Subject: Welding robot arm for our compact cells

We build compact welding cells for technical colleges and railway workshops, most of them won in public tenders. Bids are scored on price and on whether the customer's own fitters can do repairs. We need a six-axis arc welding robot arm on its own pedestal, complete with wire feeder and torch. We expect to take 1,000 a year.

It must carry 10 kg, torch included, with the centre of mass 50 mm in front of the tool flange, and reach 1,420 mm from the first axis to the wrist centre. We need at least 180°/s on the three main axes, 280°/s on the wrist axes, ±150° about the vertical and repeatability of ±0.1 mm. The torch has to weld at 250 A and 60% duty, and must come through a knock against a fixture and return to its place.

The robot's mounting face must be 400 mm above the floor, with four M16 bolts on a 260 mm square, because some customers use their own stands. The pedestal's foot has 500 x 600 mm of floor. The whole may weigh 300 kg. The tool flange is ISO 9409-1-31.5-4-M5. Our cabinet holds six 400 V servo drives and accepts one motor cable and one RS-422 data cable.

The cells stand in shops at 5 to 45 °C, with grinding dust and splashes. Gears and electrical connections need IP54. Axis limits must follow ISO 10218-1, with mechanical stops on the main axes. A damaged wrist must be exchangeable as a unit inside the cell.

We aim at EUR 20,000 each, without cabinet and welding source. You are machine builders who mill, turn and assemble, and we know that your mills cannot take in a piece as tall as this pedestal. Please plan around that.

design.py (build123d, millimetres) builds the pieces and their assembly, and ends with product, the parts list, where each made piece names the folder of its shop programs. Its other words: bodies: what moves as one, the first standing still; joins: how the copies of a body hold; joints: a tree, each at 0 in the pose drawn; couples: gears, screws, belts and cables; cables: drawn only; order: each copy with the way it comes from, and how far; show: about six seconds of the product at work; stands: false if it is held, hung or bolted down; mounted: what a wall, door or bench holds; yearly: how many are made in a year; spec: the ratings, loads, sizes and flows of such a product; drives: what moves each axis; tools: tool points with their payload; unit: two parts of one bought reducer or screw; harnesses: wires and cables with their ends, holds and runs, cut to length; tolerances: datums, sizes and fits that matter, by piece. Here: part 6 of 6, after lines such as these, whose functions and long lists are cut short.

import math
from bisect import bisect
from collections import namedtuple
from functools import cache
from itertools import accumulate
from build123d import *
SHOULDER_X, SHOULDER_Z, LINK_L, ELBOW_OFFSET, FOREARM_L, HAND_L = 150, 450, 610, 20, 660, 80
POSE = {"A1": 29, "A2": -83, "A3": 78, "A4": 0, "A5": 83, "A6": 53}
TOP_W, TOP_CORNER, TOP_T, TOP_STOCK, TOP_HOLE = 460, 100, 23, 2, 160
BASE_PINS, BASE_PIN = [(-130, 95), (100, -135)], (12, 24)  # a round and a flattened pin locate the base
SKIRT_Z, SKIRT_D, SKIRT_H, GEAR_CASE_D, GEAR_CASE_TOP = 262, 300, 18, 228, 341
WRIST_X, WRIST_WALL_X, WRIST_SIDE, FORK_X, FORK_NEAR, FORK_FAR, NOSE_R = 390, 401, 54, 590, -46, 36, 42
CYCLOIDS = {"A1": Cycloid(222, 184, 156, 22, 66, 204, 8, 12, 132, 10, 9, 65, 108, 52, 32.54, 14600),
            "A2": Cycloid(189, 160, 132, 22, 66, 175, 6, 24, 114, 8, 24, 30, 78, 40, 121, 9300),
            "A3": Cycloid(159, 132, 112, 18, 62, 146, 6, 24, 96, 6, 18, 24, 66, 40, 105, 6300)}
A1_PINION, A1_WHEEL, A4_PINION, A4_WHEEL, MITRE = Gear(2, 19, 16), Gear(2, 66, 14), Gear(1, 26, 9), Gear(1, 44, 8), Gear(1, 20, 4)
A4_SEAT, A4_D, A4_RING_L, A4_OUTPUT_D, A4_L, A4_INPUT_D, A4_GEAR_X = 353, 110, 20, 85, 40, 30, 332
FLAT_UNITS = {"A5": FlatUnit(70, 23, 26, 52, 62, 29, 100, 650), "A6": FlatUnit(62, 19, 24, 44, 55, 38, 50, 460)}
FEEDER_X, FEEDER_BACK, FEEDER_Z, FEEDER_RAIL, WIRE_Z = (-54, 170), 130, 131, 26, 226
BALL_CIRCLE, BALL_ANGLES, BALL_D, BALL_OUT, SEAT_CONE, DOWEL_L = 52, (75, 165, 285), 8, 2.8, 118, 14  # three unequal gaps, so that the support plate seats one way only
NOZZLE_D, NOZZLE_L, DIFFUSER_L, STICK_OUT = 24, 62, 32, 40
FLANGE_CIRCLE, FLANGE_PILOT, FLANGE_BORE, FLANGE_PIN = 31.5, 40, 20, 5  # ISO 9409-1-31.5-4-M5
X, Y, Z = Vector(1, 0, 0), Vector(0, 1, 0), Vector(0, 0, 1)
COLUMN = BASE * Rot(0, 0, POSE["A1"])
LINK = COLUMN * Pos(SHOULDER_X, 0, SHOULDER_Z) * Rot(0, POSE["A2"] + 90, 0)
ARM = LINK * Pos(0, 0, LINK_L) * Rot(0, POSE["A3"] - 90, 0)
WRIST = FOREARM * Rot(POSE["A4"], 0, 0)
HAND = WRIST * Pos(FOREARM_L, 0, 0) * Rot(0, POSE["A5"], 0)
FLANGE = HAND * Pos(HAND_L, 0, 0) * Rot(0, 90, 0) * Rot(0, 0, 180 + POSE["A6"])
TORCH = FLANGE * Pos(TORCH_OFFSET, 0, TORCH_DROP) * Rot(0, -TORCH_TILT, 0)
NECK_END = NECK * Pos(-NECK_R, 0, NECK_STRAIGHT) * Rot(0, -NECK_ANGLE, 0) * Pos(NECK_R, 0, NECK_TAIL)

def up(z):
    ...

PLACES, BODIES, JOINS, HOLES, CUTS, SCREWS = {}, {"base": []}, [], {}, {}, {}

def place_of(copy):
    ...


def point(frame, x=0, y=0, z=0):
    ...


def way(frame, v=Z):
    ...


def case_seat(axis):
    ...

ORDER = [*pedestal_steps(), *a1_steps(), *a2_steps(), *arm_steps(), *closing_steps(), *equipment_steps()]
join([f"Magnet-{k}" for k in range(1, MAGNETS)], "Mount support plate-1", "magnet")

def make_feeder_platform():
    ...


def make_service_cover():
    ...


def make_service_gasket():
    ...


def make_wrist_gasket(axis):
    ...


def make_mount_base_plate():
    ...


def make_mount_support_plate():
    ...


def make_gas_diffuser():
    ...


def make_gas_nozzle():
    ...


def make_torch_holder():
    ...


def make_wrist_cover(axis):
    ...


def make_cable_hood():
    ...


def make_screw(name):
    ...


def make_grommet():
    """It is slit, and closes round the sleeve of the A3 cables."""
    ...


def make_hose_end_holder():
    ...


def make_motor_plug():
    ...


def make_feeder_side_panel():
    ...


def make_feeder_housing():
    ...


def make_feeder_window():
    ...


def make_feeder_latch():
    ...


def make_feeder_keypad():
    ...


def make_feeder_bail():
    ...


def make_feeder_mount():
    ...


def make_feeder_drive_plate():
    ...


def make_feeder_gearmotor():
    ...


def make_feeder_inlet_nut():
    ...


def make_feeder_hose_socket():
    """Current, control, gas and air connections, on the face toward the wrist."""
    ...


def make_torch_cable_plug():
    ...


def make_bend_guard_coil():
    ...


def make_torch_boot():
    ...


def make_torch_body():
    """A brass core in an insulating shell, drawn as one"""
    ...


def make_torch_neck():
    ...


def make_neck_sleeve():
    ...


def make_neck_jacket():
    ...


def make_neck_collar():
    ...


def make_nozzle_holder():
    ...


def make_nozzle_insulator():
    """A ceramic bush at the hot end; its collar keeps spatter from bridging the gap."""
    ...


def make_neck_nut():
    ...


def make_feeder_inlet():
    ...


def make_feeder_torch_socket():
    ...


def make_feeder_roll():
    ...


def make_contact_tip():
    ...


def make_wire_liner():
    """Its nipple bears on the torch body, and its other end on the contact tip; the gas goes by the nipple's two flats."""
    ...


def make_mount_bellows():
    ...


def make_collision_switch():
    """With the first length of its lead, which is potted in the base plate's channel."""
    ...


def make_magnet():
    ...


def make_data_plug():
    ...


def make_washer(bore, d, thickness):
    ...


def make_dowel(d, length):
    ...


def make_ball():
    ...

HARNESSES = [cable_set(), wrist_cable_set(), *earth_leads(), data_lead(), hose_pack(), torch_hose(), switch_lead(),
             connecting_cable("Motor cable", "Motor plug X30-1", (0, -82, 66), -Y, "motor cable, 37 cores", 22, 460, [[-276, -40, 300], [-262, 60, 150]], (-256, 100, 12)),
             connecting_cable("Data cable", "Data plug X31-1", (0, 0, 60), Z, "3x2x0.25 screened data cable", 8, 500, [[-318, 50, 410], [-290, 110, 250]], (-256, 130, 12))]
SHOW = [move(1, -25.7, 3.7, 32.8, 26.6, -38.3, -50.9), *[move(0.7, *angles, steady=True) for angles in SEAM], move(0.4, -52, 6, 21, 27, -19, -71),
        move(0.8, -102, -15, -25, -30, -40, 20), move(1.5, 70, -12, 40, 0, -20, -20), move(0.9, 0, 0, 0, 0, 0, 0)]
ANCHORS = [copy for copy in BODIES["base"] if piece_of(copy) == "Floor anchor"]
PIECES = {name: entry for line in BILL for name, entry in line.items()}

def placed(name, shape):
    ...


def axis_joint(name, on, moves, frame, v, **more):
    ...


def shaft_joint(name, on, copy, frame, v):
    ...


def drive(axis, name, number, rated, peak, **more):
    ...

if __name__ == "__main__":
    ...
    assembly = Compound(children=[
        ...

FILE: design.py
        *placed("Box screw", make_screw("Box screw")),  # Box screw
        *placed("Service gasket", make_service_gasket()),  # Service gasket
        *placed("Service cover", make_service_cover()),  # Service cover
        *placed("Grommet", make_grommet()),  # Grommet
        *placed("Cable hood", make_cable_hood()),  # Cable hood
        *placed("Hood washer", make_washer(6.4, 18, 1.6)),  # Hood washer
        *placed("Hood screw", make_screw("Hood screw")),  # Hood screw
        *placed("A5 wrist gasket", make_wrist_gasket("A5")),  # A5 wrist gasket
        *placed("A6 wrist gasket", make_wrist_gasket("A6")),  # A6 wrist gasket
        *placed("A5 wrist cover", make_wrist_cover("A5")),  # A5 wrist cover
        *placed("A6 wrist cover", make_wrist_cover("A6")),  # A6 wrist cover
        *placed("Motor plug X30", make_motor_plug()),  # Motor plug X30
        *placed("Data plug X31", make_data_plug()),  # Data plug X31
        *placed("Feeder platform", make_feeder_platform()),  # Feeder platform
        *placed("Feeder mount", make_feeder_mount()),  # Feeder mount
        *placed("Feeder bail", make_feeder_bail()),  # Feeder bail
        *placed("Feeder housing", make_feeder_housing()),  # Feeder housing
        *placed("Feeder window", make_feeder_window()),  # Feeder window
        *placed("Feeder keypad", make_feeder_keypad()),  # Feeder keypad
        *placed("Feeder latch", make_feeder_latch()),  # Feeder latch
        *placed("Feeder drive plate", make_feeder_drive_plate()),  # Feeder drive plate
        *placed("Feeder gearmotor", make_feeder_gearmotor()),  # Feeder gearmotor
        *placed("Feeder inlet", make_feeder_inlet()),  # Feeder inlet
        *placed("Feeder inlet nut", make_feeder_inlet_nut()),  # Feeder inlet nut
        *placed("Feeder torch socket", make_feeder_torch_socket()),  # Feeder torch socket
        *placed("Feeder hose socket", make_feeder_hose_socket()),  # Feeder hose socket
        *placed("Feeder side panel", make_feeder_side_panel()),  # Feeder side panel
        *placed("Feeder screw", make_screw("Feeder screw")),  # Feeder screw
        *placed("Feeder roll", make_feeder_roll()),  # Feeder roll
        *placed("Hose end holder", make_hose_end_holder()),  # Hose end holder
        *placed("Hose end screw", make_screw("Hose end screw")),  # Hose end screw
        *placed("Feeder bolt", make_screw("Feeder bolt")),  # Feeder bolt
        *placed("Torch neck", make_torch_neck()),  # Torch neck
        *placed("Neck collar", make_neck_collar()),  # Neck collar
        *placed("Gas diffuser", make_gas_diffuser()),  # Gas diffuser
        *placed("Contact tip", make_contact_tip()),  # Contact tip
        *placed("Neck sleeve", make_neck_sleeve()),  # Neck sleeve
        *placed("Neck jacket", make_neck_jacket()),  # Neck jacket
        *placed("Nozzle holder", make_nozzle_holder()),  # Nozzle holder
        *placed("Wire liner", make_wire_liner()),  # Wire liner
        *placed("Mount base plate", make_mount_base_plate()),  # Mount base plate
        *placed("Dowel 5x14", make_dowel(FLANGE_PIN, DOWEL_L)),  # Dowel 5x14
        *placed("Magnet", make_magnet()),  # Magnet
        *placed("Seat ball", make_ball()),  # Seat ball
        *placed("Collision switch", make_collision_switch()),  # Collision switch
        *placed("Mount screw", make_screw("Mount screw")),  # Mount screw
        *placed("Mount support plate", make_mount_support_plate()),  # Mount support plate
        *placed("Mount bellows", make_mount_bellows()),  # Mount bellows
        *placed("Torch holder", make_torch_holder()),  # Torch holder
        *placed("Torch holder screw", make_screw("Torch holder screw")),  # Torch holder screw
        *placed("Torch body", make_torch_body()),  # Torch body
        *placed("Clamp screw", make_screw("Clamp screw")),  # Clamp screw
        *placed("Neck nut", make_neck_nut()),  # Neck nut
        *placed("Nozzle insulator", make_nozzle_insulator()),  # Nozzle insulator
        *placed("Gas nozzle", make_gas_nozzle()),  # Gas nozzle
        *placed("Torch cable plug", make_torch_cable_plug()),  # Torch cable plug
        *placed("Bend guard coil", make_bend_guard_coil()),  # Bend guard coil
        *placed("Torch boot", make_torch_boot()),  # Torch boot
    ])

product = {
    "name": "Six-axis arc welding robot arm",
    "yearly": 1000,
    "pieces": PIECES,
    "bodies": BODIES,
    "joins": JOINS,
    "joints": [
        axis_joint("A1", "base", "column", COLUMN * up(SKIRT_Z), Z), axis_joint("A2", "column", "link", LINK * Pos(0, case_seat("A2")), Y), axis_joint("A3", "link", "arm", ARM * Pos(0, case_seat("A3")), Y),
        axis_joint("A4", "arm", "wrist", WRIST * Pos(A4_SEAT + A4_RING_L, 0), X), axis_joint("A5", "wrist", "hand", HAND, Y),
        # The torch stands beside the hand. It goes all round with the hand stretched; with the hand bent, its boot meets the wrist body.
        axis_joint("A6", "hand", "flange", FLANGE * up(-20), Z, after={"A5": -POSE["A5"]}),
        shaft_joint("A1 input", "column", "A1 centre gear-1", COLUMN, Z), shaft_joint("A1 rotor", "column", "A1 motor rotor-1", COLUMN, Z),
        shaft_joint("A2 rotor", "column", "A2 motor rotor-1", COLUMN, Y), shaft_joint("A3 rotor", "arm", "A3 motor rotor-1", ARM, Y),
        shaft_joint("A4 input", "arm", "A4 wave generator-1", ARM, X), shaft_joint("A4 rotor", "arm", "A4 motor rotor-1", ARM, X),
        shaft_joint("A5 input", "wrist", "A5 wave generator-1", WRIST, Y), shaft_joint("A5 rotor", "wrist", "Wrist motor rotor-1", WRIST, Y),
        shaft_joint("A6 input", "hand", "A6 wave generator-1", HAND, X), shaft_joint("A6 pinion", "hand", "Pulley-4", HAND, Y), shaft_joint("A6 rotor", "wrist", "Wrist motor rotor-2", WRIST, Y)],
    "couples": [
        {"follows": "A1 input", "drive": "A1", "ratio": -CYCLOIDS["A1"].ratio, "between": ["A1 reducer input gear-1", "A1 reducer carrier-1"], "unit": True},
        {"follows": "A1 rotor", "drive": "A1 input", "ratio": -A1_WHEEL.teeth / A1_PINION.teeth, "between": ["A1 pinion-1", "A1 centre gear-1"]},
        {"follows": "A2 rotor", "drive": "A2", "ratio": CYCLOIDS["A2"].ratio, "between": ["A2 reducer input gear-1", "A2 reducer carrier-1"], "unit": True},
        {"follows": "A3 rotor", "drive": "A3", "ratio": -CYCLOIDS["A3"].ratio, "between": ["A3 reducer input gear-1", "A3 reducer carrier-1"], "unit": True},
        {"follows": "A4 input", "drive": "A4", "ratio": -50, "between": ["A4 wave generator-1", "A4 reducer output-1"], "unit": True},
        {"follows": "A4 rotor", "drive": "A4 input", "ratio": -A4_WHEEL.teeth / A4_PINION.teeth, "between": ["A4 pinion-1", "A4 gear-1"]},
        *[{"follows": f"{axis} input", "drive": axis, "ratio": -unit.ratio, "between": [f"{axis} wave generator-1", f"{axis} reducer output-1"], "unit": True} for axis, unit in FLAT_UNITS.items()],
        {"follows": "A5 rotor", "drive": "A5 input", "between": ["Pulley-1", "Pulley-2"], "belt": "A5 belt-1"},
        {"follows": "A6 pinion", "drive": "A6 input", "ratio": -1, "between": ["Mitre gear-2", "Mitre gear-1"]},
        {"follows": "A6 rotor", "drive": "A6 pinion", "between": ["Pulley-3", "Pulley-4"], "belt": "A6 belt-1"}],
    # At 60% efficiency the wrist's motors and gears give 35, 30 and 15 N m without end.
    "drives": [drive("A1", "A1", 1, 490, 1225), drive("A2", "A2", 1, 650, 1900), drive("A3", "A3", 1, 280, 840),
               drive("A4", "A4", 1, 33, 73), drive("A5", "Wrist", 1, 28, 57), drive("A6", "Wrist", 2, 11, 23, **{"with": "A5"})],
    "tools": [{"on": "Tool flange-1", "at": point(FLANGE), "payload_kg": 10}],
    "harnesses": HARNESSES,
    "cables": [{"d": 12, "finish": "black plastic", "through": [["arm", point(ARM, FEEDER_X[0] - 84, 0, WIRE_Z), way(ARM, -X)], ["arm", point(ARM, -366, 0, 150), way(ARM, Vector(-0.84, 0, -0.54))],
                                                                ["base", [-400, -215, 900], [-0.1, 0, -1]], ["base", [-520, -215, 8], [0, 0, -1]]]},
               {"d": 1.2, "finish": "copper", "through": [["flange", point(place_of("Contact tip-1"), z=28 + z), way(NECK_END)] for z in (0, STICK_OUT)]}],
    "order": ORDER,
    "show": SHOW,
    "stands": False,
    "mounted": ["Pedestal foot-1", *ANCHORS],
    "tolerances": {**{name: {"features": [{"at": [0, 0, gear.width / 2], "size": "H7"}]} for name, gear in (("A1 centre gear", A1_WHEEL), ("A4 gear", A4_WHEEL))},
                   **{name: {"features": [{"at": [x, y, z], "size": "H7", "position": 0.04} for x, y in BASE_PINS]} for name, z in (("Base", 4), ("Pedestal top", TOP_T - 4))},
                   "Wrist body": {"features": [{"at": [FOREARM_L, side * (WRIST_SIDE - 4), 0], "size": "H7", "position": 0.02} for side in (-1, 1)]}},
    "spec": {"grams": 254000, "volts": 400, "ip": 54, "celsius": [5, 45], "flows": [{"of": "argon", "bar": 0.2, "in": point(TORCH), "out": point(NECK_END, 6, 0, NOZZLE_L - 4)}],
             "mates": [["Tool flange-1", "PCD 31.5"], ["Base-1", "holes 260"]]},
}
